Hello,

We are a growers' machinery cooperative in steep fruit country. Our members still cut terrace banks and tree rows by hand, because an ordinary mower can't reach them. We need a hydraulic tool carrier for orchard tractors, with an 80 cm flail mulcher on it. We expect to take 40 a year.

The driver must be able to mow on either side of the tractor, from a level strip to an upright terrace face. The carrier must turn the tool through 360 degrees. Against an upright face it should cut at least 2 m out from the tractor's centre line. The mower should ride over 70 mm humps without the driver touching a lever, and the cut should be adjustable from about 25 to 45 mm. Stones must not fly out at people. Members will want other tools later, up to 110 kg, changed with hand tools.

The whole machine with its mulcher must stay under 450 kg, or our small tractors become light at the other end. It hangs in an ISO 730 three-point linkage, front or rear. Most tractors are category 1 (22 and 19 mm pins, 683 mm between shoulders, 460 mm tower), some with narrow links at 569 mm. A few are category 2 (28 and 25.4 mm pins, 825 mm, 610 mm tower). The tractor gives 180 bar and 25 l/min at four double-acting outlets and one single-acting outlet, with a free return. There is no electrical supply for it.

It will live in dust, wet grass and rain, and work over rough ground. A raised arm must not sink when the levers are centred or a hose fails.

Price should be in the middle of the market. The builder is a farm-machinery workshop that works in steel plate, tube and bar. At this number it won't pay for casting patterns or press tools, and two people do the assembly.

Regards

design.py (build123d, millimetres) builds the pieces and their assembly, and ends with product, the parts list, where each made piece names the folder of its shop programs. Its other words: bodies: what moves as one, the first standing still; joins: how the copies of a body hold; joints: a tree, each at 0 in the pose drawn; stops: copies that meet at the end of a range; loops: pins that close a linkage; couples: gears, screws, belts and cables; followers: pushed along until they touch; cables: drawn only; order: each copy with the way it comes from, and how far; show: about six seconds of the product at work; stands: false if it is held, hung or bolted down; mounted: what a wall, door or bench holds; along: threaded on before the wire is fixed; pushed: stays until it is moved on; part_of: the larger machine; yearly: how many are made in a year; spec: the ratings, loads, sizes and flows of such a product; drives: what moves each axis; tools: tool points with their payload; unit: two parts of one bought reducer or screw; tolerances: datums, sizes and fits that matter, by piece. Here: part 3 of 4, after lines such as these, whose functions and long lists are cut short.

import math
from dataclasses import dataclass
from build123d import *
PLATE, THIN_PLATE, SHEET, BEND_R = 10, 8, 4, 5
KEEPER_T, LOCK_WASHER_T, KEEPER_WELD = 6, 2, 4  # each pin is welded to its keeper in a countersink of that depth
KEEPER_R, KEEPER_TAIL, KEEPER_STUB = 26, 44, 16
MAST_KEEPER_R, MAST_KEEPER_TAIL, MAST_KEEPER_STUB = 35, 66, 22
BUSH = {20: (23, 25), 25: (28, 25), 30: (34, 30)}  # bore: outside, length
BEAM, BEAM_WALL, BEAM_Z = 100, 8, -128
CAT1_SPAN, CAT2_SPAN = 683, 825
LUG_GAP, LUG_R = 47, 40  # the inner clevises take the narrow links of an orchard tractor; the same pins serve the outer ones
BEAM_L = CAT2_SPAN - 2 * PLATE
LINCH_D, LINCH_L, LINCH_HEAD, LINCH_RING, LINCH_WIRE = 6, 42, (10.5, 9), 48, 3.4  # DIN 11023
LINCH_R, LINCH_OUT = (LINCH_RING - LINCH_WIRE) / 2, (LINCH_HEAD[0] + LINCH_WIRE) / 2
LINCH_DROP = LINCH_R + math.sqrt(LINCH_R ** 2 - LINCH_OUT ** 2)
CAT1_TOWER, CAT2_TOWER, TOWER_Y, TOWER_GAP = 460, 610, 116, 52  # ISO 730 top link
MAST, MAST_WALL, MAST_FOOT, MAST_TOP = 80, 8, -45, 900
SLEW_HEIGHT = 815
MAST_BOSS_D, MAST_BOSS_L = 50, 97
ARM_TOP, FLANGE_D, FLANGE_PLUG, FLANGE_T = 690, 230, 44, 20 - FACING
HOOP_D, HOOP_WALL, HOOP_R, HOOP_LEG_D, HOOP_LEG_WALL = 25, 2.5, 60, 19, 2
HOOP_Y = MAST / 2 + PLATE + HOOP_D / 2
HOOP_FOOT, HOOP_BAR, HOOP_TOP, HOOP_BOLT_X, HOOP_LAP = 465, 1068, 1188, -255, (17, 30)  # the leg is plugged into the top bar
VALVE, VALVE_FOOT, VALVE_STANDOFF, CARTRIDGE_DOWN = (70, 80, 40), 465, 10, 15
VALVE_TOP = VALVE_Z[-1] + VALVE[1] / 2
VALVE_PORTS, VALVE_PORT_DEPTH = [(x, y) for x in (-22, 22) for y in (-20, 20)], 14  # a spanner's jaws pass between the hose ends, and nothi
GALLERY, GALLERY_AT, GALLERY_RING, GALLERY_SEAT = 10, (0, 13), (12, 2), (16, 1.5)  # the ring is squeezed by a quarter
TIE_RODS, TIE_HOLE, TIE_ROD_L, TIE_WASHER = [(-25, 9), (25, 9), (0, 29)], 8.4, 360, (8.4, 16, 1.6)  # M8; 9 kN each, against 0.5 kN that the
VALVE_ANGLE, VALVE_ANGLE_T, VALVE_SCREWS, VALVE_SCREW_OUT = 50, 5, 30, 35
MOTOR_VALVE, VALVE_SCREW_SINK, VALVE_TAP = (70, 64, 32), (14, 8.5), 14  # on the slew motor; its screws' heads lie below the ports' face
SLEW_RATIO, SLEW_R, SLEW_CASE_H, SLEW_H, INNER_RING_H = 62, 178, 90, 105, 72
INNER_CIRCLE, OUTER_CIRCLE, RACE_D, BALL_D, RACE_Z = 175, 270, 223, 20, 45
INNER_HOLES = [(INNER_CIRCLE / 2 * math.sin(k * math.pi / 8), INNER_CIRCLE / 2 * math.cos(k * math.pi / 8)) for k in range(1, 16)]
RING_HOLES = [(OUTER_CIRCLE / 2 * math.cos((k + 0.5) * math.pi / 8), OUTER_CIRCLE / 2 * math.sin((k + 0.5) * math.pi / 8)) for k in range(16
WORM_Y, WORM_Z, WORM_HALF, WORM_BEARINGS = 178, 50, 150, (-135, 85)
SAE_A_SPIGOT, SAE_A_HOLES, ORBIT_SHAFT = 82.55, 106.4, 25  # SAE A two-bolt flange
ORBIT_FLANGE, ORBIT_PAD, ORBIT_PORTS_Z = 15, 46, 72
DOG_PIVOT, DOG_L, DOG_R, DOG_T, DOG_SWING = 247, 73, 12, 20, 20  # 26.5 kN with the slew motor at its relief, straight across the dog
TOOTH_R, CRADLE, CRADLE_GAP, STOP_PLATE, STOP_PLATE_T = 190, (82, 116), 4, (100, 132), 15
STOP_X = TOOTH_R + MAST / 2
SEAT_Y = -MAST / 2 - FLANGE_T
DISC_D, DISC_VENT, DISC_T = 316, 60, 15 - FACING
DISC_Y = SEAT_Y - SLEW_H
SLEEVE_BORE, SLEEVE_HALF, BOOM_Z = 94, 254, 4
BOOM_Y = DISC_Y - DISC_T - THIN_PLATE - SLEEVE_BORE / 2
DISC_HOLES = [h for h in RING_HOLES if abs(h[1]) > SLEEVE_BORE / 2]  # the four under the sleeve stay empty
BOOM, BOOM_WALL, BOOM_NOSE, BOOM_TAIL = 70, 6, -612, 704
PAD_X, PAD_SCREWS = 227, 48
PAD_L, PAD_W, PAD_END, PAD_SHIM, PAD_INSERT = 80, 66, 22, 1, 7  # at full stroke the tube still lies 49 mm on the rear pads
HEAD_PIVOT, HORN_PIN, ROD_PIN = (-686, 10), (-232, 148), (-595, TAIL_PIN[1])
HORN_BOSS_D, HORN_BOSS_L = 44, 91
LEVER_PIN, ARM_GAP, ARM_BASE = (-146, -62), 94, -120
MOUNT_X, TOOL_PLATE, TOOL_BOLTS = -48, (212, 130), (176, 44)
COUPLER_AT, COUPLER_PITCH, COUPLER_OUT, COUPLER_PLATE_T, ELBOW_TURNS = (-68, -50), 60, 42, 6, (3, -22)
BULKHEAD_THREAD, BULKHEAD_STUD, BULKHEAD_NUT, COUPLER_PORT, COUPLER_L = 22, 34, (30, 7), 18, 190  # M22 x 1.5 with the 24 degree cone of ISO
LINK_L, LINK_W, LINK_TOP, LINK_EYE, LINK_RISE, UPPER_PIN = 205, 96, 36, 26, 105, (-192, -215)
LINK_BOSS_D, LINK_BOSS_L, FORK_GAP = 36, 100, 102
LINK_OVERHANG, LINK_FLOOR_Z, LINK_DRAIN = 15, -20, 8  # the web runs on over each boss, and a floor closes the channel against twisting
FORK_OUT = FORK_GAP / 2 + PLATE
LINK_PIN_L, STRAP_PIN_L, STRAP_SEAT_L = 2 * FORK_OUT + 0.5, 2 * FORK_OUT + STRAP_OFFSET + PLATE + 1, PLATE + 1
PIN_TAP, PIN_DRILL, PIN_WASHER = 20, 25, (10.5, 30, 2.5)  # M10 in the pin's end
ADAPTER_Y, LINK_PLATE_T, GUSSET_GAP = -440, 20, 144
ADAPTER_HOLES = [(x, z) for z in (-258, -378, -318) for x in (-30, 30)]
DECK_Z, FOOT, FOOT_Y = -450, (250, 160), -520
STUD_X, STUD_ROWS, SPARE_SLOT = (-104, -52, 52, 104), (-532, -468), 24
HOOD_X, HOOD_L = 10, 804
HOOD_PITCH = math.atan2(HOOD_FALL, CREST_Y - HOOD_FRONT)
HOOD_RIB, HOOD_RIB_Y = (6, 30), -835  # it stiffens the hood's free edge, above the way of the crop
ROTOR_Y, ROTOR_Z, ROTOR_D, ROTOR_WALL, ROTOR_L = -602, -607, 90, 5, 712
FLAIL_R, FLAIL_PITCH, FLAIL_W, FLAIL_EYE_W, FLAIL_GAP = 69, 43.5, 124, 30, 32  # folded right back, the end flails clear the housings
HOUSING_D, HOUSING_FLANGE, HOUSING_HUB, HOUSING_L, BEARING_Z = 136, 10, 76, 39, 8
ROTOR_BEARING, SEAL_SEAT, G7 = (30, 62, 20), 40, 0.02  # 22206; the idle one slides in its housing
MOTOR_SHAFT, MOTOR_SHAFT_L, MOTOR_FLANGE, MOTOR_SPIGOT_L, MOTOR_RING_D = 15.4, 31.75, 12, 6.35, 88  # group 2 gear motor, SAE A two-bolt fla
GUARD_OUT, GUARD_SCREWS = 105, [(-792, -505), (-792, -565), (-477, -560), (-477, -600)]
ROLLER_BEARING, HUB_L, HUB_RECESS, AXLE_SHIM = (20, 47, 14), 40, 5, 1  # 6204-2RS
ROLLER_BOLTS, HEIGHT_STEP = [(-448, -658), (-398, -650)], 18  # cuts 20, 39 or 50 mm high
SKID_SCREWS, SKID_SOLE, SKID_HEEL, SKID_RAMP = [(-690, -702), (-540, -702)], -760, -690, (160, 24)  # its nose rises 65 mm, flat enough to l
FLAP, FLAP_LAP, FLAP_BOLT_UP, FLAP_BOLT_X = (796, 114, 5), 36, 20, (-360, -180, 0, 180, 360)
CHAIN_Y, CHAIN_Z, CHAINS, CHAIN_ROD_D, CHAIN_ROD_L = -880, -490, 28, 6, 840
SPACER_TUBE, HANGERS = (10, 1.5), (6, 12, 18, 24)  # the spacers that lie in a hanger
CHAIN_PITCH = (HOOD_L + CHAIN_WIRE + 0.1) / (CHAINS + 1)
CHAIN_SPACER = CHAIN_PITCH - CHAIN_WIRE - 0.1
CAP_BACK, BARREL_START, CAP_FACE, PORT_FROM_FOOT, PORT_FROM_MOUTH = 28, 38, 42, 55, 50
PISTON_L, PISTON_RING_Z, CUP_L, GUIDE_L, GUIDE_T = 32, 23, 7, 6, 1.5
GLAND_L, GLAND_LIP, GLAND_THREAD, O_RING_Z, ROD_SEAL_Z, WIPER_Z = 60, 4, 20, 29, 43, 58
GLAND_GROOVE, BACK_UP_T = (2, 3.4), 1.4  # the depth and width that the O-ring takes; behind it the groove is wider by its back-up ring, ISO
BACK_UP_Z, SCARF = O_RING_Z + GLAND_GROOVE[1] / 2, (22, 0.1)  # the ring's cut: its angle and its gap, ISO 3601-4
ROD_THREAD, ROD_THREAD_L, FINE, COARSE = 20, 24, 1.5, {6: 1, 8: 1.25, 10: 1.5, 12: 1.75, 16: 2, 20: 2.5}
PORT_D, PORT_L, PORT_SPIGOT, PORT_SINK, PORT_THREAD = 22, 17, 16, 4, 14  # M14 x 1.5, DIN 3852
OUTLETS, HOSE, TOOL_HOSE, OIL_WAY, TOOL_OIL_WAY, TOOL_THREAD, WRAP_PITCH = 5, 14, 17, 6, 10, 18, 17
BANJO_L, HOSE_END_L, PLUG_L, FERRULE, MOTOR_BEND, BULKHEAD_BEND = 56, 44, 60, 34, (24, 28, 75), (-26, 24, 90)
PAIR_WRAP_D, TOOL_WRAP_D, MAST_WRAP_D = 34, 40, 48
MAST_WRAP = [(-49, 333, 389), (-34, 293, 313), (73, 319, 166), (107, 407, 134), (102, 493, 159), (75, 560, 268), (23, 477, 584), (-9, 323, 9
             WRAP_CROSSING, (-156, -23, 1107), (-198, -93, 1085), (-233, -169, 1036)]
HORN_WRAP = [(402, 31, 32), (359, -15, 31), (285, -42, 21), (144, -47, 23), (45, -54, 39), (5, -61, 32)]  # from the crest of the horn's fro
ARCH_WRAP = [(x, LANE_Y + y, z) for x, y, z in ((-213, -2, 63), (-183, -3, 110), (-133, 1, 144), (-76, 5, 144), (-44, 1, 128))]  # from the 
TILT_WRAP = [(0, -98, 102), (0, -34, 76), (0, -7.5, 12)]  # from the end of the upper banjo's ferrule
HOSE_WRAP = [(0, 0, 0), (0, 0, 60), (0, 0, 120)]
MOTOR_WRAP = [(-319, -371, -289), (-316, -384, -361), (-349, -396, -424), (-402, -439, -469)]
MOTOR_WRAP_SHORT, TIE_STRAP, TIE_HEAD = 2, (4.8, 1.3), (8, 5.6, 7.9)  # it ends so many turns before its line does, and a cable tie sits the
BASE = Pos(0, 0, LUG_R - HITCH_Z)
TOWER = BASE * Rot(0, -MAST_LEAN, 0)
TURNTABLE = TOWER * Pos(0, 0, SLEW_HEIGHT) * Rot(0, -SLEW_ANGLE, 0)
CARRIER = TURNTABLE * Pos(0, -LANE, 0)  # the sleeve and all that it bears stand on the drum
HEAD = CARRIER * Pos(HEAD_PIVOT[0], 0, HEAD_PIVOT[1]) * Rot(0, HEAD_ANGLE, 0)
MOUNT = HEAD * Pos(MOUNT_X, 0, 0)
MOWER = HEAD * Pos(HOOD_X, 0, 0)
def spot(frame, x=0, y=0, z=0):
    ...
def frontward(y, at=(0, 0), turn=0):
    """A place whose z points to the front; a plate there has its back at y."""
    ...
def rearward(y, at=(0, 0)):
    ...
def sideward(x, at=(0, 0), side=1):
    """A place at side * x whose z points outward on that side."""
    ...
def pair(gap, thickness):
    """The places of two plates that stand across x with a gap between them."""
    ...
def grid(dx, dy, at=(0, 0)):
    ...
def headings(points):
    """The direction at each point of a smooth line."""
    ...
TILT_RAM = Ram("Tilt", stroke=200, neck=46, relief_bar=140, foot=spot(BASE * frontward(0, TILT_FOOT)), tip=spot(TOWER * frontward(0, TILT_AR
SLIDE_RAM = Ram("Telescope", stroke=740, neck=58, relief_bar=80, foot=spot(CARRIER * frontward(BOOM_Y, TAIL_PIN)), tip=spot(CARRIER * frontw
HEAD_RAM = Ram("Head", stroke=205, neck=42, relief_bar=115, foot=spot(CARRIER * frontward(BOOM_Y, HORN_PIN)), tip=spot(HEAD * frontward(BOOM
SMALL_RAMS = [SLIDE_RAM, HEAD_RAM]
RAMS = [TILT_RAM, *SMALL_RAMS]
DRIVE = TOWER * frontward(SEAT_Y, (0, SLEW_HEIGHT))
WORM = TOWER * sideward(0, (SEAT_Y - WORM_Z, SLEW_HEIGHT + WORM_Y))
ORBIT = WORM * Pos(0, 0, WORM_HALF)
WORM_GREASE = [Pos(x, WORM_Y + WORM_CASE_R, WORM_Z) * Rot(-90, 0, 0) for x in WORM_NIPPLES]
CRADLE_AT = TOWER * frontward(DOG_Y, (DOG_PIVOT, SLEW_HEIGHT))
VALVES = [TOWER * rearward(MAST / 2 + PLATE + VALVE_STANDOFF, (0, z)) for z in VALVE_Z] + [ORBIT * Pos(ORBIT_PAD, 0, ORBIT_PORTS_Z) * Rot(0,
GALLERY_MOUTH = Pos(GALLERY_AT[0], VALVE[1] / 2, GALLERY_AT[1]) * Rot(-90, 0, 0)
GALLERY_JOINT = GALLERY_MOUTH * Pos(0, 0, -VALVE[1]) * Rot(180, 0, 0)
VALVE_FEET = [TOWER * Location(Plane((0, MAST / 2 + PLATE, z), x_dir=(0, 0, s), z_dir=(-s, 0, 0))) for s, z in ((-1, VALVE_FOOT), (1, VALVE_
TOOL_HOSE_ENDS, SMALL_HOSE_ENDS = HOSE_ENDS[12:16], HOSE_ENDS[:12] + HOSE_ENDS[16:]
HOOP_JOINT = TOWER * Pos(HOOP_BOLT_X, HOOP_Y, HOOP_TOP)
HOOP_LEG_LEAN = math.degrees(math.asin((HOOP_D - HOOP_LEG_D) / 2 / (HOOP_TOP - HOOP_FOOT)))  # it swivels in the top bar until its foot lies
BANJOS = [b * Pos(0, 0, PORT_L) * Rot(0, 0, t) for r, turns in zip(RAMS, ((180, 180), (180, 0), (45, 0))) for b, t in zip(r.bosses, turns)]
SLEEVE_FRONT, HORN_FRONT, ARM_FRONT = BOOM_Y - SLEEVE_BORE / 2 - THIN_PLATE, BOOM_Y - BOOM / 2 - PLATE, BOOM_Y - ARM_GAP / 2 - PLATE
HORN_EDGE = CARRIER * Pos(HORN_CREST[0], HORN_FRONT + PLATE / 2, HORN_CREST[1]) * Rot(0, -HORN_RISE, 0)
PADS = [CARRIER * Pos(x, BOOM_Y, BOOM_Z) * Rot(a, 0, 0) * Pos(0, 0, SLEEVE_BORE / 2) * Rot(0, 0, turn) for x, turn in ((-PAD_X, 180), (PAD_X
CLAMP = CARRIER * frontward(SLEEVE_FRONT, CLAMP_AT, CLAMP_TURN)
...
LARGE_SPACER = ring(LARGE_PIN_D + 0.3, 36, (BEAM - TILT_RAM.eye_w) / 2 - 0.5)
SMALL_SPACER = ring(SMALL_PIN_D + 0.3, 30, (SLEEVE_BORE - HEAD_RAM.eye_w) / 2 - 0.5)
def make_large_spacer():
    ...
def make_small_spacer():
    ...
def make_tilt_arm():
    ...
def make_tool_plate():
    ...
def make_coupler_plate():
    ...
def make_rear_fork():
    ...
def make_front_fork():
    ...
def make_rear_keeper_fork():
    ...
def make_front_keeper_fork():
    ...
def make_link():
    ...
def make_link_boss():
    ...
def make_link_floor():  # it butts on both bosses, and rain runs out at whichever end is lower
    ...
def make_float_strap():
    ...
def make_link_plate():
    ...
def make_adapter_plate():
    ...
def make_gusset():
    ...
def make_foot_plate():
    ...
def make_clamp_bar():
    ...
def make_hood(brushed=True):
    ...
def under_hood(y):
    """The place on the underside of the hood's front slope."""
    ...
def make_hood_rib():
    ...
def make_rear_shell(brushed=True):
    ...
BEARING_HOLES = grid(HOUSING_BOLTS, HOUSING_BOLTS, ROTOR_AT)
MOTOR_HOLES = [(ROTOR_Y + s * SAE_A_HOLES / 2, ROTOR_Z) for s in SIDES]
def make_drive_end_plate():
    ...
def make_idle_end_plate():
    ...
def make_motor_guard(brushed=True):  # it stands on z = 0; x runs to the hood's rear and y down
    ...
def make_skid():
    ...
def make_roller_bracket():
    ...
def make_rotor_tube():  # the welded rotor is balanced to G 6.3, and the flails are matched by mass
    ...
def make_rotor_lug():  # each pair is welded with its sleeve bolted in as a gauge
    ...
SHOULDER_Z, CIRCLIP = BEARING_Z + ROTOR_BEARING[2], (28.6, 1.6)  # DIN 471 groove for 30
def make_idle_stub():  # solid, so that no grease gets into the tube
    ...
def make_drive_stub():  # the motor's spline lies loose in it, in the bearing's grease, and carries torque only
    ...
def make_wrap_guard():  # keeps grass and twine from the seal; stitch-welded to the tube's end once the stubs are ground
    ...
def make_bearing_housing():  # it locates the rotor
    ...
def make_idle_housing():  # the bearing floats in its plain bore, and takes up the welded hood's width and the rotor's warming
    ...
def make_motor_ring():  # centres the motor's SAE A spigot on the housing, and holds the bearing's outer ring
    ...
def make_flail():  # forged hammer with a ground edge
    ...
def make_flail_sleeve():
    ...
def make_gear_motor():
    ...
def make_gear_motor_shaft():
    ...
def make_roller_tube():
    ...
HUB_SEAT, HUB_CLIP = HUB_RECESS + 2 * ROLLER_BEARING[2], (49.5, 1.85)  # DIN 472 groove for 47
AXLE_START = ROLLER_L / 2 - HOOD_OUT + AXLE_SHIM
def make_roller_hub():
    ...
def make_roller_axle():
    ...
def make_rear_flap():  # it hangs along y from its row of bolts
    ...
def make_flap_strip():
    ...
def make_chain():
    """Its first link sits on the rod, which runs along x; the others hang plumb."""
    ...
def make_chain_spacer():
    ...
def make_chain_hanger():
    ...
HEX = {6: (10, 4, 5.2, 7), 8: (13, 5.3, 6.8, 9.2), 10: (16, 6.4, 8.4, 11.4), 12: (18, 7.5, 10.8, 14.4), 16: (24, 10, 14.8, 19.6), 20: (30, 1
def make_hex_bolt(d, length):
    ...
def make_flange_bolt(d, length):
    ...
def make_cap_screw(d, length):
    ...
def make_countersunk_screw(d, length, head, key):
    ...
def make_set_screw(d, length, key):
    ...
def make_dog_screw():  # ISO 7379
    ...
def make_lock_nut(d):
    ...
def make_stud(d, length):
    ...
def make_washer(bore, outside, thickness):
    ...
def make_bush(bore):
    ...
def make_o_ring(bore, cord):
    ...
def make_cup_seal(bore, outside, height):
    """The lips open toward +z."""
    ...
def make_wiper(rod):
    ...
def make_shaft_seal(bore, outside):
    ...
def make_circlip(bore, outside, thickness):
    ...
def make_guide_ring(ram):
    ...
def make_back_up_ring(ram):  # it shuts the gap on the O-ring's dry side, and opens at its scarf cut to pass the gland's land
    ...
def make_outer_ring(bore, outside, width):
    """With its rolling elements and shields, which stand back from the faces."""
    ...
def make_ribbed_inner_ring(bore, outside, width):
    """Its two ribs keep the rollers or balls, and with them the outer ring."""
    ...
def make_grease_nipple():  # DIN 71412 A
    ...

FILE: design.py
def make_linch_pin():  # it stands on the hitch pin, whose tip lies toward +y
    head, high = LINCH_HEAD
    with BuildPart() as pin:
        revolve(turned([(0, -LINCH_L), (LINCH_D / 2, -LINCH_L), (LINCH_D, 3.6 - LINCH_L), (LINCH_D, 0), (head, 0), (head, high), (0, high)]), Axis.Z)
        fillet(pin.edges().filter_by(GeomType.CIRCLE).sort_by(Axis.Z)[-1], head / 4)
        with Locations(Pos(0, 0, high / 2) * Rot(0, 90, 0)):
            Hole(LINCH_WIRE / 2 + 0.15)
    return pin.part


def make_linch_ring():  # its two ends are bent straight into the head
    with BuildPart() as loop:
        with BuildLine(Plane.XZ) as path:
            Line((0.5, 0), (LINCH_OUT, 0))
            ThreePointArc((LINCH_OUT, 0), (0, -LINCH_DROP), (-LINCH_OUT, 0))
            Line((-LINCH_OUT, 0), (-0.5, 0))
            fillet([v for v in path.vertices() if abs(v.X) > 1], 1.5 * LINCH_WIRE)
        with BuildSketch(Plane.YZ.offset(0.5)):
            Circle(LINCH_WIRE / 2)
        sweep(path=path.wire())
    return loop.part


def make_banjo():
    with BuildPart() as banjo:
        revolve(turned([(0, -12), (PORT_THREAD, -12, 0.6), (PORT_THREAD, 0), (20, 0), (24, 5), (24, 11), (20, 16), (0, 16)]), Axis.Z)
        extrude(hexagon(19, 16), 6)
        with Locations(Pos(0, 0, 9) * Rot(0, 90, 0)):
            Cylinder(5, 26, align=UP)
            with Locations((0, 0, 24)):
                Cylinder(8.5, 32, align=UP)
            Cylinder(OIL_WAY / 2, BANJO_L, align=UP, mode=Mode.SUBTRACT)
        with Locations(Pos(0, 0, -12) * Rot(180, 0, 0)):  # the bolt is drilled from its tip to just past the cross way, and its head is solid
            Hole(8 / 2, 25)
    return banjo.part


def make_hose_end(stud, flats, ferrule, oil_way):
    with BuildPart() as end:
        revolve(turned([(0, -11), (stud, -11, 0.6), (stud, 0), (stud - 3, 0), (stud - 3, 14), (ferrule, 14, 1), (ferrule, HOSE_END_L, 1), (0, HOSE_END_L)]), Axis.Z)
        extrude(hexagon(flats), 9)
        Hole(oil_way / 2)
    return end.part

def elbow(stem, nut, bend, ferrule):
    """A hose end of bent tube: the profile of its stem, its hexagon (flats, z, height), its bend (z, radius, angle) and the length of its ferrule."""
    z, radius, angle = bend
    with BuildPart() as fitting:
        revolve(turned(stem), Axis.Z)
        extrude(hexagon(*nut[:2]), nut[2])
        Hole(TOOL_OIL_WAY / 2)
        with BuildLine(Plane.XZ) as path:
            JernArc((0, z), (0, math.copysign(1, z)), radius, -angle)
        with BuildSketch(Plane.XY.offset(z)):
            Circle(15 / 2)
            Circle(TOOL_OIL_WAY / 2, mode=Mode.SUBTRACT)
        sweep(path=path.wire())
        with BuildSketch(Plane(path.wire() @ 1, z_dir=path.wire() % 1)):
            Circle(24 / 2)
            Circle(TOOL_OIL_WAY / 2, mode=Mode.SUBTRACT)
        extrude(amount=ferrule)
    return fitting.part


def make_motor_elbow():
    return elbow([(0, -12), (TOOL_THREAD, -12, 0.6), (TOOL_THREAD, 0), (15, 0), (15, MOTOR_BEND[0]), (0, MOTOR_BEND[0])], (22, 0, 14), MOTOR_BEND, FERRULE)


def cone(depth):
    """The diameter of the sealing cone, so far inside the bulkhead stud's end."""
    return 17 - 2 * depth * math.tan(math.radians(12))


def make_bulkhead_elbow():
    seat = [(cone(0), BULKHEAD_STUD), (cone(7), BULKHEAD_STUD - 7), (0, BULKHEAD_STUD - 7)]
    return elbow([(0, BULKHEAD_BEND[0]), (15, BULKHEAD_BEND[0]), (15, -10), (BULKHEAD_THREAD, -10), (BULKHEAD_THREAD, BULKHEAD_STUD, 1), *seat], (27, -10, 10), BULKHEAD_BEND, FERRULE)


def make_bulkhead_nut():
    flats, high = BULKHEAD_NUT
    with BuildPart() as nut:
        revolve(turned([(BULKHEAD_THREAD, 0), (1.2 * flats, 0, 2), (1.2 * flats, high, 2), (BULKHEAD_THREAD, high)]), Axis.Z)
        extrude(hexagon(flats), high, mode=Mode.INTERSECT)
    return nut.part


def make_quick_coupler():  # ISO 16028 socket and plug, coupled, with the hose's ferrule; its cone seats in the bulkhead stud
    floor = COUPLER_PORT + 1
    with BuildPart() as coupler:
        revolve(turned([(0, 0), (26, 0), (26, 32), (32, 32, 2), (32, 66, 2), (25, 66), (25, 112), (18, 112), (18, 152), (24, 152, 1), (24, COUPLER_L, 1), (0, COUPLER_L)]), Axis.Z)
        for z, high in ((0, 28), (72, 38), (118, 24)):
            extrude(hexagon(27, z), high)
        revolve(turned([(0, 0), (BULKHEAD_THREAD, 0), (BULKHEAD_THREAD, floor), (cone(-1), floor), (cone(6), floor - 7), (0, floor - 7)]), Axis.Z, mode=Mode.SUBTRACT)
        Hole(TOOL_OIL_WAY / 2)
    return coupler.part


def make_tractor_plug(nose=20.5, flats=27):  # ISO 7241-A, 1/2 inch
    with BuildPart() as plug:
        revolve(turned([(0, -26), (nose - 3.5, -26), (nose, -22), (nose, -14), (nose - 3.5, -12), (nose, -9), (nose, 0), (16, 0), (16, 26), (23, 26, 1), (23, PLUG_L, 1), (0, PLUG_L)]), Axis.Z)
        extrude(hexagon(flats), 20)
        Hole(TOOL_OIL_WAY / 2)
    return plug.part


def make_return_plug():  # ISO 7241-A, 3/4 inch: it fits only the free return, and has no valve to shut if it comes out
    return make_tractor_plug(29, 34)


def make_hose_tie():  # closed round two hoses that lie side by side, with its tail cut off
    (wide, thick), across = TIE_STRAP, 2 * TOOL_HOSE + 1
    with BuildPart() as tie:
        with BuildSketch():
            SlotOverall(across + 2 * thick, TOOL_HOSE + 2 * thick)
            SlotOverall(across, TOOL_HOSE, mode=Mode.SUBTRACT)
        extrude(amount=wide / 2, both=True)
        with Locations((0, (TOOL_HOSE + TIE_HEAD[1]) / 2)):
            Box(*TIE_HEAD)
    return tie.part


def spiral_wrap(points, d, short=0):
    turn = sleeve([(d - 3, 0), (d - 2, 0), (d, 3), (d, WRAP_PITCH - 6), (d - 2, WRAP_PITCH - 3), (d - 3, WRAP_PITCH - 3)]).solid()
    ahead = headings(points)
    with BuildLine() as path:
        for a, b, out, into in zip(points, points[1:], ahead, ahead[1:]):
            Bezier(a, Vector(a) + out * math.dist(a, b) / 3, Vector(b) - into * math.dist(a, b) / 3, b)
    line = path.wire()
    count = int(line.length / WRAP_PITCH)
    return Part([Plane(line @ (k / count), z_dir=line % ((k + 0.4) / count)).location * turn for k in range(count - short)])


def make_horn_wrap():
    return spiral_wrap(HORN_WRAP, TOOL_WRAP_D)


def make_mast_wrap():
    return spiral_wrap(MAST_WRAP, MAST_WRAP_D)


def make_arch_wrap():
    return spiral_wrap(ARCH_WRAP, PAIR_WRAP_D)


def make_motor_wrap():
    return spiral_wrap(MOTOR_WRAP, TOOL_WRAP_D, MOTOR_WRAP_SHORT)


def make_tilt_wrap():
    return spiral_wrap(TILT_WRAP, PAIR_WRAP_D)


def make_hose_wrap():
    return spiral_wrap(HOSE_WRAP, PAIR_WRAP_D)


def both_ends(frame, length, inset):
    """The places of two equal rings, such as bushes, flush with the ends of a boss that stands on the frame."""
    return [frame, frame * Pos(0, 0, length - inset)]


def flipped(frame, z=0):
    return frame * Pos(0, 0, z) * Rot(180, 0, 0)


def eyes(ram):
    return [end * Pos(0, ram.eye_w / 2, 0) * Rot(90, 0, 0) for end in (ram.at, ram.end)]


def spacers(frame, ram, profile):
    return [frame * Pos(0, 0, ram.eye_w + 0.25), frame * Pos(0, 0, -profile[2][1] - 0.25)]


def cups(ram):
    return [flipped(ram.piston, CUP_L + 4), ram.piston * Pos(0, 0, PISTON_L - CUP_L - 4)]


if __name__ == "__main__":
    mast_boss = TOWER * frontward(MAST_BOSS_L / 2)
    horn_boss = CARRIER * frontward(BOOM_Y + HORN_BOSS_L / 2, HEAD_PIVOT)
    link_bosses = [MOUNT * sideward(-LINK_BOSS_L / 2, p) for p in LINK_PINS]
    studs = [MOUNT * Pos(x, y, DECK_Z) for y in STUD_ROWS for x in STUD_X]
    tool_bolts = [MOUNT * Pos(x, y, ARM_BASE) for x, y in grid(*TOOL_BOLTS, (0, BOOM_Y))]
    flap = MOWER * SHELL_EDGE * Pos(0, -FLAP_BOLT_UP, 0)
    link_pin_ends = [flipped(p, -length) for p, length in zip(LINK_KEEPERS, (LINK_PIN_L, STRAP_PIN_L, STRAP_PIN_L, LINK_PIN_L))]
    nipples = [MAST_PIN_AT * Pos(0, 0, KEEPER_T), *[DRIVE * p for p in WORM_GREASE], *[MOWER * sideward(HOOD_OUT, at, s) for at, s in zip(BEARING_NIPPLES, SIDES)]]
    cheek, end_lug, hitch_lug, tower_plate, lower_pin, linch_pin, linch_ring = make_cheek(), make_end_lug(), make_hitch_lug(), make_tower_plate(), make_lower_hitch_pin(), make_linch_pin(), make_linch_ring()
    keeper_plate, long_25, long_20, short_20, link_pin, strap_pin = make_keeper(), make_long_pin_25(), make_long_pin_20(), make_short_pin_20(), make_link_pin(), make_strap_pin()
    bush_20, bush_25, bush_30, shim_25, shim_30 = make_bush(20), make_bush(25), make_bush(30), make_washer(25, 35, 1), make_washer(30, 42, 1)
    nut_6, nut_8, nut_10, nut_12, nut_16, nut_20, washer_10 = *(make_lock_nut(d) for d in HEX), make_washer(10.5, 20, 2)
    keeper_screw, valve_screw, nipple, pin_washer, pin_bolt = make_cap_screw(8, 16), make_cap_screw(8, 35), make_grease_nipple(), make_washer(*PIN_WASHER), make_hex_bolt(10, 20)
    seat_screw, disc_screw, orbit_screw, pad_screw = make_cap_screw(16, 90), make_countersunk_screw(16, 35, 30, 10), make_cap_screw(12, 30), make_countersunk_screw(6, 16, 13.4, 4)
    valve, banjo, plug, worm_bearing = make_check_valve(), make_banjo(), make_tractor_plug(), make_worm_bearing()
    valve_foot, gallery_ring, tie_rod, tie_washer = make_valve_foot(), make_o_ring(*GALLERY_RING), make_stud(8, TIE_ROD_L), make_washer(*TIE_WASHER)
    tie_ends, foot_screws = ([foot * p for foot in VALVE_FEET for p in places] for places in (FOOT_TIES, FOOT_SCREWS))
    hose_end, tool_hose_end = make_hose_end(PORT_THREAD, 19, 19, OIL_WAY), make_hose_end(TOOL_THREAD, 22, 24, TOOL_OIL_WAY)
    web, pad, end_cap, horn_plate, tilt_arm, tool_plate = make_sleeve_web(), make_wear_pad(), make_tube_cap(), make_horn_plate(), make_tilt_arm(), make_tool_plate()
    large_eye, small_eye, small_cap, small_gland, small_piston = make_large_eye(), make_small_eye(), make_small_cap(), make_small_gland(), make_small_piston()
    port, large_spacer, small_spacer, piston_ring, gland_ring = make_port_boss(), make_large_spacer(), make_small_spacer(), make_o_ring(HEAD_RAM.seat, 2), make_o_ring(35.5, 2.5)
    large_cup, small_cup, head_cup = make_cup_seal(50, 60, CUP_L), make_cup_seal(30, 40, CUP_L), make_cup_seal(40, 50, CUP_L)
    rod_seal, wiper, guide = make_cup_seal(25, 33, 5), make_wiper(25), make_guide_ring(SLIDE_RAM)
    bulkhead, bulkhead_nut, coupler, tool_bolt, link, link_boss = make_bulkhead_elbow(), make_bulkhead_nut(), make_quick_coupler(), make_hex_bolt(12, 35), make_link(), make_link_boss()
    link_floor = make_link_floor()
    gusset, adapter_bolt, clamp_bar, stud = make_gusset(), make_flange_bolt(16, 30), make_clamp_bar(), make_stud(10, 45)
    skid, flange_bolt, guard_screw, roller_bracket, bracket_bolt, axle_bolt = make_skid(), make_flange_bolt(8, 16), make_flange_bolt(8, 12), make_roller_bracket(), make_hex_bolt(10, 30), make_flange_bolt(12, 25)
    lug, flail, flail_sleeve, flail_bolt, wrap_guard = make_rotor_lug(), make_flail(), make_flail_sleeve(), make_hex_bolt(12, 65), make_wrap_guard()
    rotor_inner, rotor_outer, rotor_seal, rotor_clip = make_ribbed_inner_ring(*ROTOR_BEARING), make_outer_ring(*ROTOR_BEARING), make_shaft_seal(SEAL_SEAT, ROTOR_BEARING[1]), make_circlip(CIRCLIP[0], 35.6, 1.5)
    roller_inner, roller_outer, hub_clip, hub, axle = make_ribbed_inner_ring(*ROLLER_BEARING), make_outer_ring(*ROLLER_BEARING), make_circlip(41, HUB_CLIP[0], 1.75), make_roller_hub(), make_roller_axle()
    motor_screw, motor_elbow, flap_bolt = make_cap_screw(10, 30), make_motor_elbow(), make_hex_bolt(8, 25)
    housing_screw, axle_shim, hanger = make_countersunk_screw(8, 16, 17.9, 5), make_washer(12, 18, AXLE_SHIM), make_chain_hanger()
    lock_washer, pad_shim, pad_insert = make_washer(8.1, 12.7, LOCK_WASHER_T), make_pad_shim(), sleeve([(6, -8), (PAD_INSERT, -8), (PAD_INSERT, 0), (6, 0)])
    keeper_screws = [p * Pos(KEEPER_TAIL, 0, KEEPER_T) for p in KEEPERS] + [MAST_PIN_AT * Pos(MAST_KEEPER_TAIL, 0, KEEPER_T)]
    chain, chain_spacer, drum_half, back_up_ring = make_chain(), make_chain_spacer(), make_drum_half(), make_back_up_ring(SLIDE_RAM)
    assembly = Compound(children=[
        BASE * sideward(-BEAM_L / 2, (0, BEAM_Z)) * make_base_beam(),  # Base beam-1
        *[BASE * frontward(y) * cheek for y in (-BEAM / 2, BEAM / 2 + PLATE)],  # Cheek
        BASE * frontward(-BEAM / 2 - PLATE) * make_doubler(),  # Doubler-1
        *[BASE * p * end_lug for p in pair(BEAM_L, PLATE)],  # End lug
        *[BASE * p * hitch_lug for gap in (CAT1_SPAN - 2 * PLATE, CAT1_SPAN - 4 * PLATE - 2 * LUG_GAP) for p in pair(gap, PLATE)],  # Hitch lug
        *[BASE * p * tower_plate for p in pair(TOWER_GAP, PLATE)],  # Tower plate
        *[p * lower_pin for p in HITCH_PINS],  # Lower hitch pin
        TOP_PIN * make_top_hitch_pin(),  # Top hitch pin-1
        *[p * linch_pin for p in LINCH_PINS],  # Linch pin
        *[p * linch_ring for p in LINCH_RINGS],  # Linch ring
        MAST_PIN_AT * make_mast_pin(),  # Mast pin-1
        MAST_PIN_AT * make_mast_keeper(),  # Mast keeper-1
        *[p * nipple for p in nipples],  # Grease nipple
        *[p * long_25 for p in KEEPERS[:2]],  # Long pin 25
        KEEPERS[2] * make_short_pin_25(),  # Short pin 25-1
        *[p * long_20 for p in KEEPERS[3:5]],  # Long pin 20
        *[p * short_20 for p in KEEPERS[5:7]],  # Short pin 20
        *[p * link_pin for p in LINK_KEEPERS[::3]],  # Link pin
        *[p * strap_pin for p in LINK_KEEPERS[1:3]],  # Strap pin
        *[p * pin_washer for p in link_pin_ends],  # Pin washer
        *[p * Pos(0, 0, PIN_WASHER[2]) * pin_bolt for p in link_pin_ends],  # Pin bolt
        *[p * keeper_plate for p in KEEPERS],  # Keeper
        *[p * lock_washer for p in keeper_screws],  # Keeper washer
        *[p * Pos(0, 0, LOCK_WASHER_T) * keeper_screw for p in keeper_screws],  # Keeper screw
        TOWER * make_mast_tube(),  # Mast tube-1
        TOWER * Pos(0, 0, MAST_TOP) * make_mast_cap(),  # Mast cap-1
        mast_boss * make_mast_boss(),  # Mast boss-1
        *[p * bush_30 for p in both_ends(mast_boss, MAST_BOSS_L, BUSH[30][1])],  # Mast bush
        *[mast_boss * Pos(0, 0, z) * shim_30 for z in (-1, MAST_BOSS_L)],  # Mast thrust washer
        TOWER * frontward(-MAST / 2) * make_front_arm_plate(),  # Front arm plate-1
        TOWER * frontward(MAST / 2 + PLATE) * make_rear_arm_plate(),  # Rear arm plate-1
        DRIVE * Pos(0, 0, -FLANGE_T) * make_slew_flange(),  # Slew flange-1
        TOWER * Pos(0, HOOP_Y, 0) * make_hose_hoop(),  # Hose hoop-1
        TOWER * Pos(0, HOOP_Y, HOOP_TOP) * Rot(-HOOP_LEG_LEAN, 0, 0) * Pos(0, 0, -HOOP_TOP) * make_hoop_leg(),  # Hoop leg-1
        HOOP_JOINT * frontward(-HOOP_D / 2) * make_hex_bolt(6, 35),  # Hoop bolt-1
        HOOP_JOINT * rearward(HOOP_D / 2) * nut_6,  # Hoop nut-1
        TOWER * make_hose_eye(),  # Hose eye-1
        TOWER * sideward(MAST / 2, (0, SLEW_HEIGHT)) * make_stop_arm(),  # Stop arm-1
        TOWER * rearward(-STOP_POST_L, (STOP_X, SLEW_HEIGHT)) * make_stop_post(),  # Stop post-1
        CRADLE_AT * Pos(0, 0, -STOP_PLATE_T) * make_stop_plate(),  # Stop plate-1
        CRADLE_AT * make_stop_cradle(),  # Stop cradle-1
        CRADLE_AT * Rot(0, 0, 180 + DOG_SWING) * make_stop_dog(),  # Stop dog-1
        CRADLE_AT * make_dog_screw(),  # Dog screw-1
        DRIVE * make_slew_housing(),  # Slew housing-1
        TURNTABLE * frontward(SEAT_Y) * make_slew_ring(),  # Slew ring-1
        DRIVE * Pos(0, 0, RACE_Z) * make_slew_balls(),  # Slew balls-1
        DRIVE * Pos(0, 0, SLEW_CASE_H - 8) * make_slew_seal(),  # Slew seal-1
        WORM * make_slew_worm(),  # Slew worm-1
        *[p * worm_bearing for p in (WORM * Pos(0, 0, WORM_BEARINGS[0]), flipped(WORM, WORM_BEARINGS[1] + 17))],  # Worm bearing
        *[DRIVE * Pos(*h, INNER_RING_H) * seat_screw for h in INNER_HOLES],  # Slew seat screw
        ORBIT * make_orbital_motor(),  # Orbital motor-1
        ORBIT * make_orbital_shaft(),  # Orbital shaft-1
        *[ORBIT * Pos(0, s * SAE_A_HOLES / 2, ORBIT_FLANGE) * orbit_screw for s in SIDES],  # Orbital motor screw
        *[p * valve for p in VALVES[:3]],  # Check valve
        VALVES[3] * make_return_section(),  # Return section-1
        VALVES[0] * GALLERY_MOUTH * make_set_screw(GALLERY, 8, 5),  # Gallery plug-1
        *[p * GALLERY_JOINT * Pos(0, 0, -GALLERY_SEAT[1] / 2) * gallery_ring for p in VALVES[:3]],  # Gallery ring
        *[p * valve_foot for p in VALVE_FEET],  # Valve foot
        *[TOWER * Pos(x, MAST / 2 + PLATE + VALVE_STANDOFF + y, (VALVE_FOOT + VALVE_TOP + TIE_ROD_L) / 2) * tie_rod for x, y in TIE_RODS],  # Tie rod
        *[p * tie_washer for p in tie_ends],  # Tie washer
        *[p * Pos(0, 0, TIE_WASHER[2]) * nut_8 for p in tie_ends],  # Tie nut
        *[p * lock_washer for p in foot_screws],  # Bank washer
        *[p * Pos(0, 0, LOCK_WASHER_T) * keeper_screw for p in foot_screws],  # Bank screw
        VALVES[4] * make_counterbalance_valve(),  # Counterbalance valve-1
        *[VALVES[4] * Pos(0, s * VALVE_SCREWS / 2, MOTOR_VALVE[2] - VALVE_SCREW_SINK[1]) * valve_screw for s in SIDES],  # Valve screw
        *[p * hose_end for p in SMALL_HOSE_ENDS],  # Hose end
        *[p * tool_hose_end for p in TOOL_HOSE_ENDS],  # Tool hose end
        *[p * plug for k, p in enumerate(PLUGS) if k != FREE_RETURN],  # Tractor plug
        PLUGS[FREE_RETURN] * make_return_plug(),  # Return plug-1
        TOWER * make_mast_wrap(),  # Mast wrap-1
        HORN_EDGE * make_horn_wrap(),  # Horn wrap-1
        TURNTABLE * make_arch_wrap(),  # Arch wrap-1
        HEAD * make_motor_wrap(),  # Motor wrap-1
        HOSE_TIE * make_hose_tie(),  # Hose tie-1
        TILT_FERRULE * make_tilt_wrap(),  # Tilt wrap-1
        LOW_GUARD * make_hose_wrap(),  # Hose wrap-1
        TURNTABLE * frontward(DISC_Y) * make_carrier_disc(),  # Carrier disc-1
        *[TURNTABLE * frontward(DISC_Y - DISC_T, h) * disc_screw for h in DISC_HOLES],  # Disc screw
        *[TURNTABLE * frontward(DISC_Y - DISC_T, (0, BOOM_Z), turn) * drum_half for turn in (0, 180)],  # Drum half
        CARRIER * frontward(DISC_Y - DISC_T) * make_rear_sleeve_side(),  # Rear sleeve side-1
        CARRIER * frontward(SLEEVE_FRONT + THIN_PLATE) * make_front_sleeve_side(),  # Front sleeve side-1
        *[CARRIER * Pos(0, BOOM_Y, BOOM_Z) * Rot(a, 0, 0) * Pos(0, 0, SLEEVE_BORE / 2) * web for a in (0, 180)],  # Sleeve web
        *[p * Pos(0, 0, -PAD_SHIM) * pad for p in PADS],  # Wear pad
        *[p * Pos(0, 0, -PAD_SHIM) * pad_shim for p in PADS],  # Pad shim
        *[p * Pos(0, s * PAD_SCREWS / 2, -PAD_SHIM) * pad_insert for p in PADS for s in SIDES],  # Pad insert
        *[PADS[0] * Pos(0, s * PAD_SCREWS / 2, THIN_PLATE) * pad_screw for s in SIDES],  # Painted pad screw
        *[p * Pos(0, s * PAD_SCREWS / 2, THIN_PLATE) * pad_screw for p in PADS[1:] for s in SIDES],  # Pad screw
        CLAMP * make_hose_clamp(),  # Hose clamp-1
        CLAMP * Pos(0, 0, 27) * make_clamp_cover(),  # Clamp cover-1
        CLAMP * Pos(0, 0, 32) * make_hex_bolt(8, 40),  # Clamp bolt-1
        CARRIER * sideward(BOOM_NOSE, (BOOM_Y, BOOM_Z)) * make_sliding_tube(),  # Sliding tube-1
        *[CARRIER * sideward(x, (BOOM_Y, BOOM_Z)) * end_cap for x in (BOOM_TAIL, BOOM_NOSE - SHEET)],  # Tube cap
        *[CARRIER * frontward(y) * horn_plate for y in (BOOM_Y - BOOM / 2, BOOM_Y + BOOM / 2 + PLATE)],  # Horn plate
        horn_boss * make_horn_boss(),  # Horn boss-1
        *[horn_boss * Pos(0, 0, z) * shim_25 for z in (-1, HORN_BOSS_L)],  # Head thrust washer
        TILT_RAM.at * make_tilt_barrel(),  # Tilt barrel-1
        SLIDE_RAM.at * make_telescope_barrel(),  # Telescope barrel-1
        HEAD_RAM.at * make_head_barrel(),  # Head barrel-1
        TILT_RAM.at * Pos(0, 0, CAP_FACE + TILT_RAM.out) * make_tilt_rod(),  # Tilt rod-1
        SLIDE_RAM.at * Pos(0, 0, CAP_FACE + SLIDE_RAM.out) * make_telescope_rod(),  # Telescope rod-1
        HEAD_RAM.at * Pos(0, 0, CAP_FACE + HEAD_RAM.out) * make_head_rod(),  # Head rod-1
        TILT_RAM.end * make_tilt_neck(),  # Tilt neck-1
        SLIDE_RAM.end * make_telescope_neck(),  # Telescope neck-1
        HEAD_RAM.end * make_head_neck(),  # Head neck-1
        TILT_RAM.at * make_large_cap(),  # Large cap-1
        *[p * large_eye for p in eyes(TILT_RAM)],  # Large eye
        TILT_RAM.gland * make_large_gland(),  # Large gland-1

        TILT_RAM.gland * Pos(0, 0, O_RING_Z) * make_o_ring(55.5, 2.5),  # Large gland ring-1
        TILT_RAM.gland * Pos(0, 0, BACK_UP_Z) * make_back_up_ring(TILT_RAM),  # Large back-up ring-1
        flipped(TILT_RAM.gland, ROD_SEAL_Z + TILT_RAM.seal[1] + 1) * make_cup_seal(TILT_RAM.rod, *TILT_RAM.seal),  # Large rod seal-1
        TILT_RAM.gland * Pos(0, 0, WIPER_Z) * make_wiper(TILT_RAM.rod),  # Large wiper-1
        TILT_RAM.piston * make_large_piston(),  # Large piston-1
        *[p * large_cup for p in cups(TILT_RAM)],  # Large piston seal
        TILT_RAM.piston * Pos(0, 0, (PISTON_L - GUIDE_L) / 2) * make_guide_ring(TILT_RAM),  # Large guide ring-1
        SLIDE_RAM.at * small_cap,  # Small cap-1
        HEAD_RAM.at * make_head_cap(),  # Head cap-1
        *[p * small_eye for r in SMALL_RAMS for p in eyes(r)],  # Small eye
        SLIDE_RAM.gland * small_gland,  # Small gland-1
        HEAD_RAM.gland * make_head_gland(),  # Head gland-1
       
        SLIDE_RAM.gland * Pos(0, 0, O_RING_Z) * gland_ring,  # Small gland ring-1
        HEAD_RAM.gland * Pos(0, 0, O_RING_Z) * make_o_ring(45.5, 2.5),  # Head gland ring-1
        SLIDE_RAM.gland * Pos(0, 0, BACK_UP_Z) * back_up_ring,  # Small back-up ring-1
        HEAD_RAM.gland * Pos(0, 0, BACK_UP_Z) * make_back_up_ring(HEAD_RAM),  # Head back-up ring-1
        *[flipped(r.gland, ROD_SEAL_Z + r.seal[1] + 1) * rod_seal for r in SMALL_RAMS],  # Small rod seal
        *[r.gland * Pos(0, 0, WIPER_Z) * wiper for r in SMALL_RAMS],  # Small wiper
        SLIDE_RAM.piston * small_piston,  # Small piston-1
        HEAD_RAM.piston * make_head_piston(),  # Head piston-1
        *[p * small_cup for p in cups(SLIDE_RAM)],  # Small piston seal
        *[p * head_cup for p in cups(HEAD_RAM)],  # Head piston seal
        SLIDE_RAM.piston * Pos(0, 0, (PISTON_L - GUIDE_L) / 2) * guide,  # Small guide ring-1
        HEAD_RAM.piston * Pos(0, 0, (PISTON_L - GUIDE_L) / 2) * make_guide_ring(HEAD_RAM),  # Head guide ring-1
        TILT_RAM.piston * Pos(0, 0, PISTON_RING_Z) * make_o_ring(TILT_RAM.seat, 2),  # Large piston ring-1
        *[r.piston * Pos(0, 0, PISTON_RING_Z) * piston_ring for r in SMALL_RAMS],  # Small piston ring
        flipped(TILT_RAM.piston) * nut_20,  # Large piston nut-1
        *[flipped(r.piston) * nut_16 for r in SMALL_RAMS],  # Small piston nut
        *[p * port for r in RAMS for p in r.bosses],  # Port boss
        *[p * banjo for p in BANJOS],  # Banjo
        *[p * bush_25 for e in eyes(TILT_RAM) for p in both_ends(e, TILT_RAM.eye_w, BUSH[25][1])],  # Large bush
        *[p * bush_25 for p in both_ends(horn_boss, HORN_BOSS_L, BUSH[25][1])],  # Large bush
        *[p * bush_20 for r in SMALL_RAMS for e in eyes(r) for p in both_ends(e, r.eye_w, BUSH[20][1])],  # Small bush
        *[p * large_spacer for p in spacers(eyes(TILT_RAM)[0], TILT_RAM, LARGE_SPACER)],  # Large spacer
        *[p * small_spacer for e in (eyes(SLIDE_RAM)[0], eyes(HEAD_RAM)[1]) for p in spacers(e, HEAD_RAM, SMALL_SPACER)],  # Small spacer
        *[HEAD * frontward(y) * tilt_arm for y in (BOOM_Y - ARM_GAP / 2, BOOM_Y + ARM_GAP / 2 + PLATE)],  # Tilt arm
        *[MOUNT * Pos(0, BOOM_Y, ARM_BASE - k * PLATE) * tool_plate for k in (1, 2)],  # Tool plate
        *[p * tool_bolt for p in tool_bolts],  # Tool bolt
        *[flipped(p, -2 * PLATE) * nut_12 for p in tool_bolts],  # Tool nut
        COUPLER_PLATE * make_coupler_plate(),  # Coupler plate-1
        *[p * Rot(0, 0, t) * bulkhead for p, t in zip(COUPLERS, ELBOW_TURNS)],  # Bulkhead elbow
        *[p * Pos(0, 0, COUPLER_PLATE_T) * bulkhead_nut for p in COUPLERS],  # Bulkhead nut
        *[p * Pos(0, 0, BULKHEAD_STUD - COUPLER_PORT) * coupler for p in COUPLERS],  # Quick coupler
        MOUNT * sideward(-FORK_OUT) * make_rear_keeper_fork(),  # Rear keeper fork-1
        MOUNT * sideward(FORK_GAP / 2) * make_rear_fork(),  # Rear fork-1
        MOUNT * sideward(-FORK_OUT) * make_front_keeper_fork(),  # Front keeper fork-1
        MOUNT * sideward(FORK_GAP / 2) * make_front_fork(),  # Front fork-1
        *[p * link for p in LINKS],  # Link
        *[p * link_boss for p in link_bosses],  # Link boss
        *[p * Pos(LINK_L / 2, 0, LINK_FLOOR_Z) * link_floor for p in LINKS],  # Link floor
        *[p * bush_25 for b in link_bosses for p in both_ends(b, LINK_BOSS_L, BUSH[25][1])],  # Link bush
        STRAP * make_float_strap(),  # Float strap-1
        MOUNT * frontward(ADAPTER_Y + LINK_PLATE_T) * make_link_plate(),  # Link plate-1
        MOUNT * frontward(ADAPTER_Y) * make_adapter_plate(),  # Adapter plate-1
        *[MOUNT * frontward(ADAPTER_Y - PLATE, h) * adapter_bolt for h in ADAPTER_HOLES[:4]],  # Adapter bolt
        *[MOUNT * p * gusset for p in pair(GUSSET_GAP, PLATE)],  # Gusset
        MOUNT * Pos(0, 0, DECK_Z) * make_foot_plate(),  # Foot plate-1
        *[MOUNT * Pos(0, y, DECK_Z - SHEET - PLATE) * clamp_bar for y in STUD_ROWS],  # Clamp bar
        *[p * Pos(0, 0, 45 - SHEET - PLATE) * stud for p in studs],  # Foot stud
        *[p * Pos(0, 0, PLATE) * washer_10 for p in studs],  # Foot washer
        *[p * Pos(0, 0, PLATE + 2) * nut_10 for p in studs],  # Foot nut
        MOWER * make_hood(),  # Hood-1
        MOWER * sideward(-HOOD_L / 2, under_hood(HOOD_RIB_Y)) * Rot(0, 0, math.degrees(HOOD_PITCH)) * Pos(0, -HOOD_RIB[1] / 2, 0) * make_hood_rib(),  # Hood rib-1
        MOWER * make_rear_shell(),  # Rear shell-1
        MOWER * sideward(-HOOD_OUT) * make_drive_end_plate(),  # Drive end plate-1
        MOWER * sideward(HOOD_L / 2) * make_idle_end_plate(),  # Idle end plate-1
        MOWER * sideward(HOOD_OUT, side=-1) * make_motor_guard(),  # Motor guard-1
        *[MOWER * sideward(HOOD_OUT + SHEET, h, -1) * guard_screw for h in GUARD_SCREWS],  # Guard screw
        *[MOWER * p * skid for p in pair(2 * HOOD_OUT, THIN_PLATE)],  # Skid
        *[MOWER * sideward(HOOD_OUT + THIN_PLATE, h, s) * flange_bolt for s in SIDES for h in SKID_SCREWS],  # Skid screw
        MOWER * sideward(-ROTOR_L / 2, ROTOR_AT) * make_rotor_tube(),  # Rotor tube-1
        ROTOR_ENDS[0] * make_drive_stub(),  # Drive stub-1
        ROTOR_ENDS[1] * make_idle_stub(),  # Idle stub-1
        *[p * wrap_guard for p in ROTOR_ENDS],  # Wrap guard
        *[p * Pos(0, 0, z) * lug for p in FLAILS for z in (-FLAIL_GAP / 2 - THIN_PLATE, FLAIL_GAP / 2)],  # Rotor lug
        *[flipped(p) * flail for p in FLAILS],  # Flail
        *[p * Pos(0, 0, -FLAIL_GAP / 2) * flail_sleeve for p in FLAILS],  # Flail sleeve
        *[p * Pos(0, 0, FLAIL_GAP / 2 + THIN_PLATE) * flail_bolt for p in FLAIL_BOLTS],  # Flail bolt
        *[flipped(p, -FLAIL_GAP / 2 - THIN_PLATE) * nut_12 for p in FLAIL_BOLTS],  # Flail nut
        ROTOR_ENDS[0] * make_bearing_housing(),  # Bearing housing-1
        ROTOR_ENDS[0] * GREASE_WAY * make_set_screw(5, 5, 2.5),  # Grease plug-1
        ROTOR_ENDS[1] * make_idle_housing(),  # Idle housing-1
        *[p * Pos(0, 0, BEARING_Z) * rotor_inner for p in ROTOR_ENDS],  # Rotor bearing inner ring
        *[p * Pos(0, 0, BEARING_Z) * rotor_outer for p in ROTOR_ENDS],  # Rotor bearing outer ring
        *[p * Pos(0, 0, SHOULDER_Z + 3) * rotor_seal for p in ROTOR_ENDS],  # Rotor seal
        *[p * Pos(0, 0, BEARING_Z - 1.5) * rotor_clip for p in ROTOR_ENDS],  # Rotor circlip
        *[MOWER * sideward(HOOD_OUT, h) * flange_bolt for h in BEARING_HOLES],  # Housing bolt
        *[MOWER * sideward(HOOD_OUT, h, -1) * housing_screw for h in BEARING_HOLES],  # Housing screw
        flipped(ROTOR_ENDS[0]) * make_motor_ring(),  # Motor ring-1
        GEAR_MOTOR * make_gear_motor(),  # Gear motor-1
        GEAR_MOTOR * Rot(0, 0, 180) * make_gear_motor_shaft(),  # Gear motor shaft-1
        *[MOWER * sideward(HOOD_OUT + MOTOR_FLANGE, h, -1) * motor_screw for h in MOTOR_HOLES],  # Gear motor screw
        *[p * motor_elbow for p in MOTOR_ELBOWS],  # Motor elbow
        *[MOWER * p * roller_bracket for p in pair(2 * HOOD_OUT, THIN_PLATE)],  # Roller bracket
        *[MOWER * sideward(HOOD_OUT + THIN_PLATE, h, s) * bracket_bolt for s in SIDES for h in ROLLER_BOLTS],  # Roller bracket bolt
        *[MOWER * sideward(-HOOD_L / 2, h, -s) * nut_10 for s in SIDES for h in ROLLER_BOLTS],  # Roller bracket nut
        ROLLER_ENDS[0] * make_roller_tube(),  # Roller tube-1
        *[p * hub for p in ROLLER_ENDS],  # Roller hub
        *[p * Pos(0, 0, HUB_RECESS + k * ROLLER_BEARING[2]) * roller_inner for p in ROLLER_ENDS for k in (0, 1)],  # Roller bearing inner ring
        *[p * Pos(0, 0, HUB_RECESS + k * ROLLER_BEARING[2]) * roller_outer for p in ROLLER_ENDS for k in (0, 1)],  # Roller bearing outer ring
        *[p * Pos(0, 0, HUB_RECESS - 1.75) * hub_clip for p in ROLLER_ENDS],  # Roller circlip
        *[p * axle for p in ROLLER_ENDS],  # Roller axle
        *[flipped(p, AXLE_START) * axle_shim for p in ROLLER_ENDS],  # Axle shim
        *[flipped(p, AXLE_START - AXLE_SHIM - THIN_PLATE) * axle_bolt for p in ROLLER_ENDS],  # Axle bolt
        flap * make_rear_flap(),  # Rear flap-1
        flap * Pos(0, 0, FLAP[2]) * make_flap_strip(),  # Flap strip-1
        *[flap * Pos(x, 0, FLAP[2] + SHEET) * flap_bolt for x in FLAP_BOLT_X],  # Flap bolt
        *[flipped(flap * Pos(x, 0, 0), -SHEET) * nut_8 for x in FLAP_BOLT_X],  # Flap nut
        MOWER * sideward(CHAIN_ROD_L / 2, (CHAIN_Y, CHAIN_Z)) * make_stud(CHAIN_ROD_D, CHAIN_ROD_L),  # Chain rod-1
        *[MOWER * sideward(HOOD_OUT, (CHAIN_Y, CHAIN_Z), s) * nut_6 for s in SIDES],  # Chain rod nut
        *[MOWER * Pos(x, CHAIN_Y, CHAIN_Z) * chain for x in CHAIN_X],  # Chain
        *[MOWER * sideward((k - CHAINS / 2) * CHAIN_PITCH - CHAIN_SPACER / 2, (CHAIN_Y, CHAIN_Z)) * chain_spacer for k in range(CHAINS + 1)],  # Chain spacer
        *[MOWER * sideward((k - 1 - CHAINS / 2) * CHAIN_PITCH - THIN_PLATE / 2) * hanger for k in HANGERS],  # Chain hanger
    ])


# ---------------------------------------------------------------- the product
GREY, YELLOW, LIGHT, BLACK, ZINC, BRIGHT = "#3c474d paint", "#f0c80c paint", "#aaa6a2 paint", "#26282c paint", "zinc steel", "bright steel"
S355, CRMO = "structural steel S355", "alloy steel 42CrMo4"


def made(material, finish, *names, **more):
    return {n: {"folder": n.lower().replace(" ", "_"), "material": material, "finish": finish, **more} for n in names}


def standard(size, *names, finish=ZINC):
    return {n: {"bought": size, "finish": finish} for n in names}


def bought(name, what, material, finish, grams, *threads, **more):
    return {name: {"bought": what, "material": material, "finish": finish, "grams": grams, **({"threads": list(threads)} if threads else {}), **more}}


def thread(male, d, pitch, start, end, frame=Pos()):
    return {"male": male, "d": d, "pitch": pitch, "from": spot(frame, z=start), "to": spot(frame, z=end)}


def serrated(name, d, length, grams):
    return bought(name, f"serrated hex flange bolt M{d} x {length}, class 8.8, zinc plated, DIN 6921", "steel, class 8.8", ZINC, grams, thread(True, d, COARSE[d], 0, -length))


def wrap(name, d, points, short=0):
    length = sum(map(math.dist, points, points[1:])) - short * WRAP_PITCH
    return bought(name, f"spiral hose guard, {d} mm, cut to {round(length, -1):.0f}", "HDPE", "#3a3b3e plastic", round(0.0035 * d * length), flexible=True)


def ram_pieces(ram):
    size, kit, seal_d, seal_l = ram.size, ram.kit, *ram.seal
    return {
        **made(S355, YELLOW, f"{ram.name} barrel", inside=BRIGHT, threads=[thread(False, ram.thread, FINE, ram.mouth - GLAND_THREAD, ram.mouth)]),
        **made("hardened shaft steel", "chrome", f"{ram.name} rod", threads=[thread(True, ram.nut, COARSE[ram.nut], 0, ram.nut_room + 2), thread(True, ROD_THREAD, FINE, ram.shoulder + 3, ram.shoulder + ROD_THREAD_L)]),
        **made(S355, YELLOW, f"{kit} cap", f"{size} eye"),
        **made(S355, YELLOW, f"{ram.name} neck", threads=[thread(False, ROD_THREAD, FINE, ram.eye_floor, ram.neck)]),
        **made("cast iron", YELLOW, f"{kit} gland", threads=[thread(True, ram.thread, FINE, GLAND_L - GLAND_THREAD + 1, GLAND_L - 3)]),
        **made("steel C45", BRIGHT, f"{kit} piston"),
        **standard(f"ORING {ram.bore - 4.5}x2.5", f"{kit} gland ring", finish="black rubber"),
        **bought(f"{kit} back-up ring", f"back-up ring {ram.bore - 2 * GLAND_GROOVE[0]} x {ram.bore} x {BACK_UP_T}, PTFE, scarf-cut, ISO 3601-4", "PTFE", "white plastic", round(0.018 * ram.bore, 1), flexible=True),
        **standard(f"ORING {ram.seat}x2", f"{size} piston ring", finish="black rubber"),
        **standard(f"ISO7040 M{ram.nut}", f"{size} piston nut"),
        **bought(f"{size} rod seal", f"U-cup rod seal {ram.rod} x {seal_d} x {seal_l}, 93 Shore A, 400 bar", "polyurethane rubber (TPU)", "blue", 3),
        **bought(f"{kit} piston seal", f"U-cup piston seal {ram.bore - 10} x {ram.bore} x {CUP_L}, 93 Shore A, 400 bar", "polyurethane rubber (TPU)", "blue", 5),
        **bought(f"{size} wiper", f"rod wiper {ram.rod} x {ram.rod + 8} x 4 / 7, NBR", "rubber NBR", "black rubber", 2),
        **bought(f"{kit} guide ring", f"piston guide strip {GUIDE_L} x {GUIDE_T}, cut for a {ram.bore} bore", "PTFE", "black plastic", 3, flexible=True),
    }


SLEW_UNIT = "enclosed worm slew gearbox 62:1, 223 mm ball race, steel wheel, 8 kNm driving, 38.7 kNm holding"
ORBITAL = "orbital hydraulic motor 160 cm3, SAE A flange, 25 mm keyed shaft"
GEAR = "hydraulic gear motor, group 2, 8 cm3, 25 l/min, SAE A flange and 9-tooth spline, with anti-cavitation valve and a shaft seal for 30 bar in the return"
ROLLERS = "spherical roller bearing 22206 W33 C3, 30 x 62 x 20"
BALLS = "sealed deep groove ball bearing 6204-2RS C3, 20 x 47 x 14"
BUSH_STRIP = "mild steel strip with sintered bronze and PTFE lining"
LINCH = "linch pin 6 x 42, shaft up to 28, DIN 11023"
LOCK_WASHER = "spring lock washer M8, DIN 7980, square section, 8.1 x 12.7 x 2"
VALVE_THREADS, TOOL_THREADS, MOTOR_VALVE_THREADS = ([thread(False, d, FINE, 0, -VALVE_PORT_DEPTH, Pos(*p, size[2])) for p in VALVE_PORTS]
                                                    for d, size in ((PORT_THREAD, VALVE), (TOOL_THREAD, VALVE), (PORT_THREAD, MOTOR_VALVE)))
PIECES = {
    **made(S355, GREY, "Base beam", "Cheek", "Doubler", "End lug", "Hitch lug", "Tower plate", "Mast tube", "Mast cap", "Mast boss", "Front arm plate", "Rear arm plate", "Slew flange", "Hose hoop", "Hoop leg",
           "Stop arm", "Stop post", "Stop plate", "Stop cradle", "Carrier disc", "Drum half", "Rear sleeve side", "Front sleeve side", "Sleeve web", "Sliding tube", "Tube cap", "Horn plate", "Horn boss", "Tilt arm", "Tool plate",
           "Coupler plate", "Rear fork", "Front fork", "Rear keeper fork", "Front keeper fork", "Link plate", "Adapter plate", "Gusset", "Foot plate", "Drive end plate", "Idle end plate", "Motor guard",
           "Roller bracket", "Roller tube", "Roller hub"),
    **made("mild steel S235", LIGHT, "Hood", "Rear shell", "Link"), **made("mild steel S235", GREY, "Hose eye"),
    **made(S355, LIGHT, "Link boss", "Chain hanger", "Hood rib"),
    **made(S355, BLACK, "Rotor tube", "Idle stub", "Rotor lug", "Wrap guard"), **made(CRMO, BLACK, "Drive stub"),
    **made(S355, YELLOW, "Keeper", "Mast keeper", "Float strap", "Port boss"),
    **made(CRMO, YELLOW, "Mast pin", "Long pin 25", "Short pin 25", "Long pin 20", "Short pin 20", "Link pin", "Strap pin"),
    **made(CRMO, ZINC, "Lower hitch pin", "Top hitch pin", "Roller axle"),
    **made(CRMO, "blackened steel", "Flail sleeve"),
    **made(S355, ZINC, "Stop dog", "Large spacer", "Small spacer", "Bearing housing", "Idle housing", "Motor ring", "Flap strip", "Valve foot"),
    **made(S355, ZINC, "Clamp bar", threads=[thread(False, 10, 1.5, 0, PLATE, Pos(x, 0, 0)) for x in STUD_X]),
    **made("mild steel S235", ZINC, "Chain spacer", "Pad shim"),
    **made("wear steel 450 HB", GREY, "Skid"),
    **made("acetal (POM)", "black plastic", "Wear pad"),
    **made("rubber NR", "black rubber", "Rear flap"),
    **ram_pieces(TILT_RAM), **ram_pieces(SLIDE_RAM), **ram_pieces(HEAD_RAM),
    **made("mild steel S235", LIGHT, "Link floor"),
    **bought("Slew housing", SLEW_UNIT, "ductile iron", BLACK, 27450, *[thread(False, 12, 1.75, 0, -20, sideward(WORM_HALF, (WORM_Y + s * SAE_A_HOLES / 2, WORM_Z))) for s in SIDES],
             *[thread(False, 6, 1, 0, -8, p) for p in WORM_GREASE]),
    **bought("Slew ring", SLEW_UNIT, "steel with hardened teeth and race", BLACK, 19500, *[thread(False, 16, 2, 0, -32, Pos(*h, SLEW_H)) for h in RING_HOLES]),
    **bought("Slew balls", SLEW_UNIT, "bearing steel 100Cr6", BRIGHT, 950),
    **bought("Slew seal", SLEW_UNIT, "rubber NBR", "black rubber", 40),
    **bought("Slew worm", SLEW_UNIT, "case-hardening steel 16MnCr5", BRIGHT, 2200),
    **bought("Worm bearing", SLEW_UNIT, "bearing steel 100Cr6", BRIGHT, 170),
    **bought("Orbital motor", ORBITAL, "cast iron", BLACK, 5900, *[thread(False, 8, 1.25, 0, -VALVE_TAP, sideward(ORBIT_PAD, (0, ORBIT_PORTS_Z + s * VALVE_SCREWS / 2))) for s in SIDES]),
    **bought("Orbital shaft", ORBITAL, "steel", BRIGHT, 450),
    **bought("Gear motor", GEAR, "aluminium and cast iron", BLACK, 3300, *[thread(False, TOOL_THREAD, FINE, 0, -14, GEAR_MOTOR.inverse() * e) for e in MOTOR_ELBOWS]),
    **bought("Gear motor shaft", GEAR, "steel", BRIGHT, 230),
    **bought("Check valve", "bankable double pilot-operated check valve with adjustable throttles, and shock and anti-cavitation valves from each work port to its tank gallery, M14 x 1.5 ports, 350 bar",
             "steel", ZINC, 1600, *VALVE_THREADS, thread(False, GALLERY, 1, 0, -11, GALLERY_MOUTH)),
    **bought("Return section", "end section of the valve bank with a 25 l/min flow regulator and a 180 bar relief, its tank gallery open to the return, M18 x 1.5 ports", "steel", ZINC, 1600, *TOOL_THREADS),
    **bought("Gallery plug", "taper screw plug DIN906 M10x1, steel, hexagon socket 5", "mild steel S235", "blackened steel", 3.9, thread(True, GALLERY, 1, 0, -8)),
    **bought("Counterbalance valve", "double counterbalance valve with cross-line relief set to 80 bar, flanged to the motor on its own two O-rings", "steel", ZINC, 1100, *MOTOR_VALVE_THREADS[:2]),
    **bought("Hose end", "crimped hose end DN6, M14 x 1.5 with captive seal", "steel", ZINC, 60, thread(True, PORT_THREAD, FINE, 0, -11)),
    **bought("Tool hose end", "crimped hose end DN10, M18 x 1.5 with captive seal", "steel", ZINC, 95, thread(True, TOOL_THREAD, FINE, 0, -11)),
    **bought("Banjo", "banjo hose end DN6 with two sealing rings and a hollow bolt M14 x 1.5 that holds a hose-burst valve, shutting at 25 l/min", "steel", ZINC, 110, thread(True, PORT_THREAD, FINE, 0, -12)),
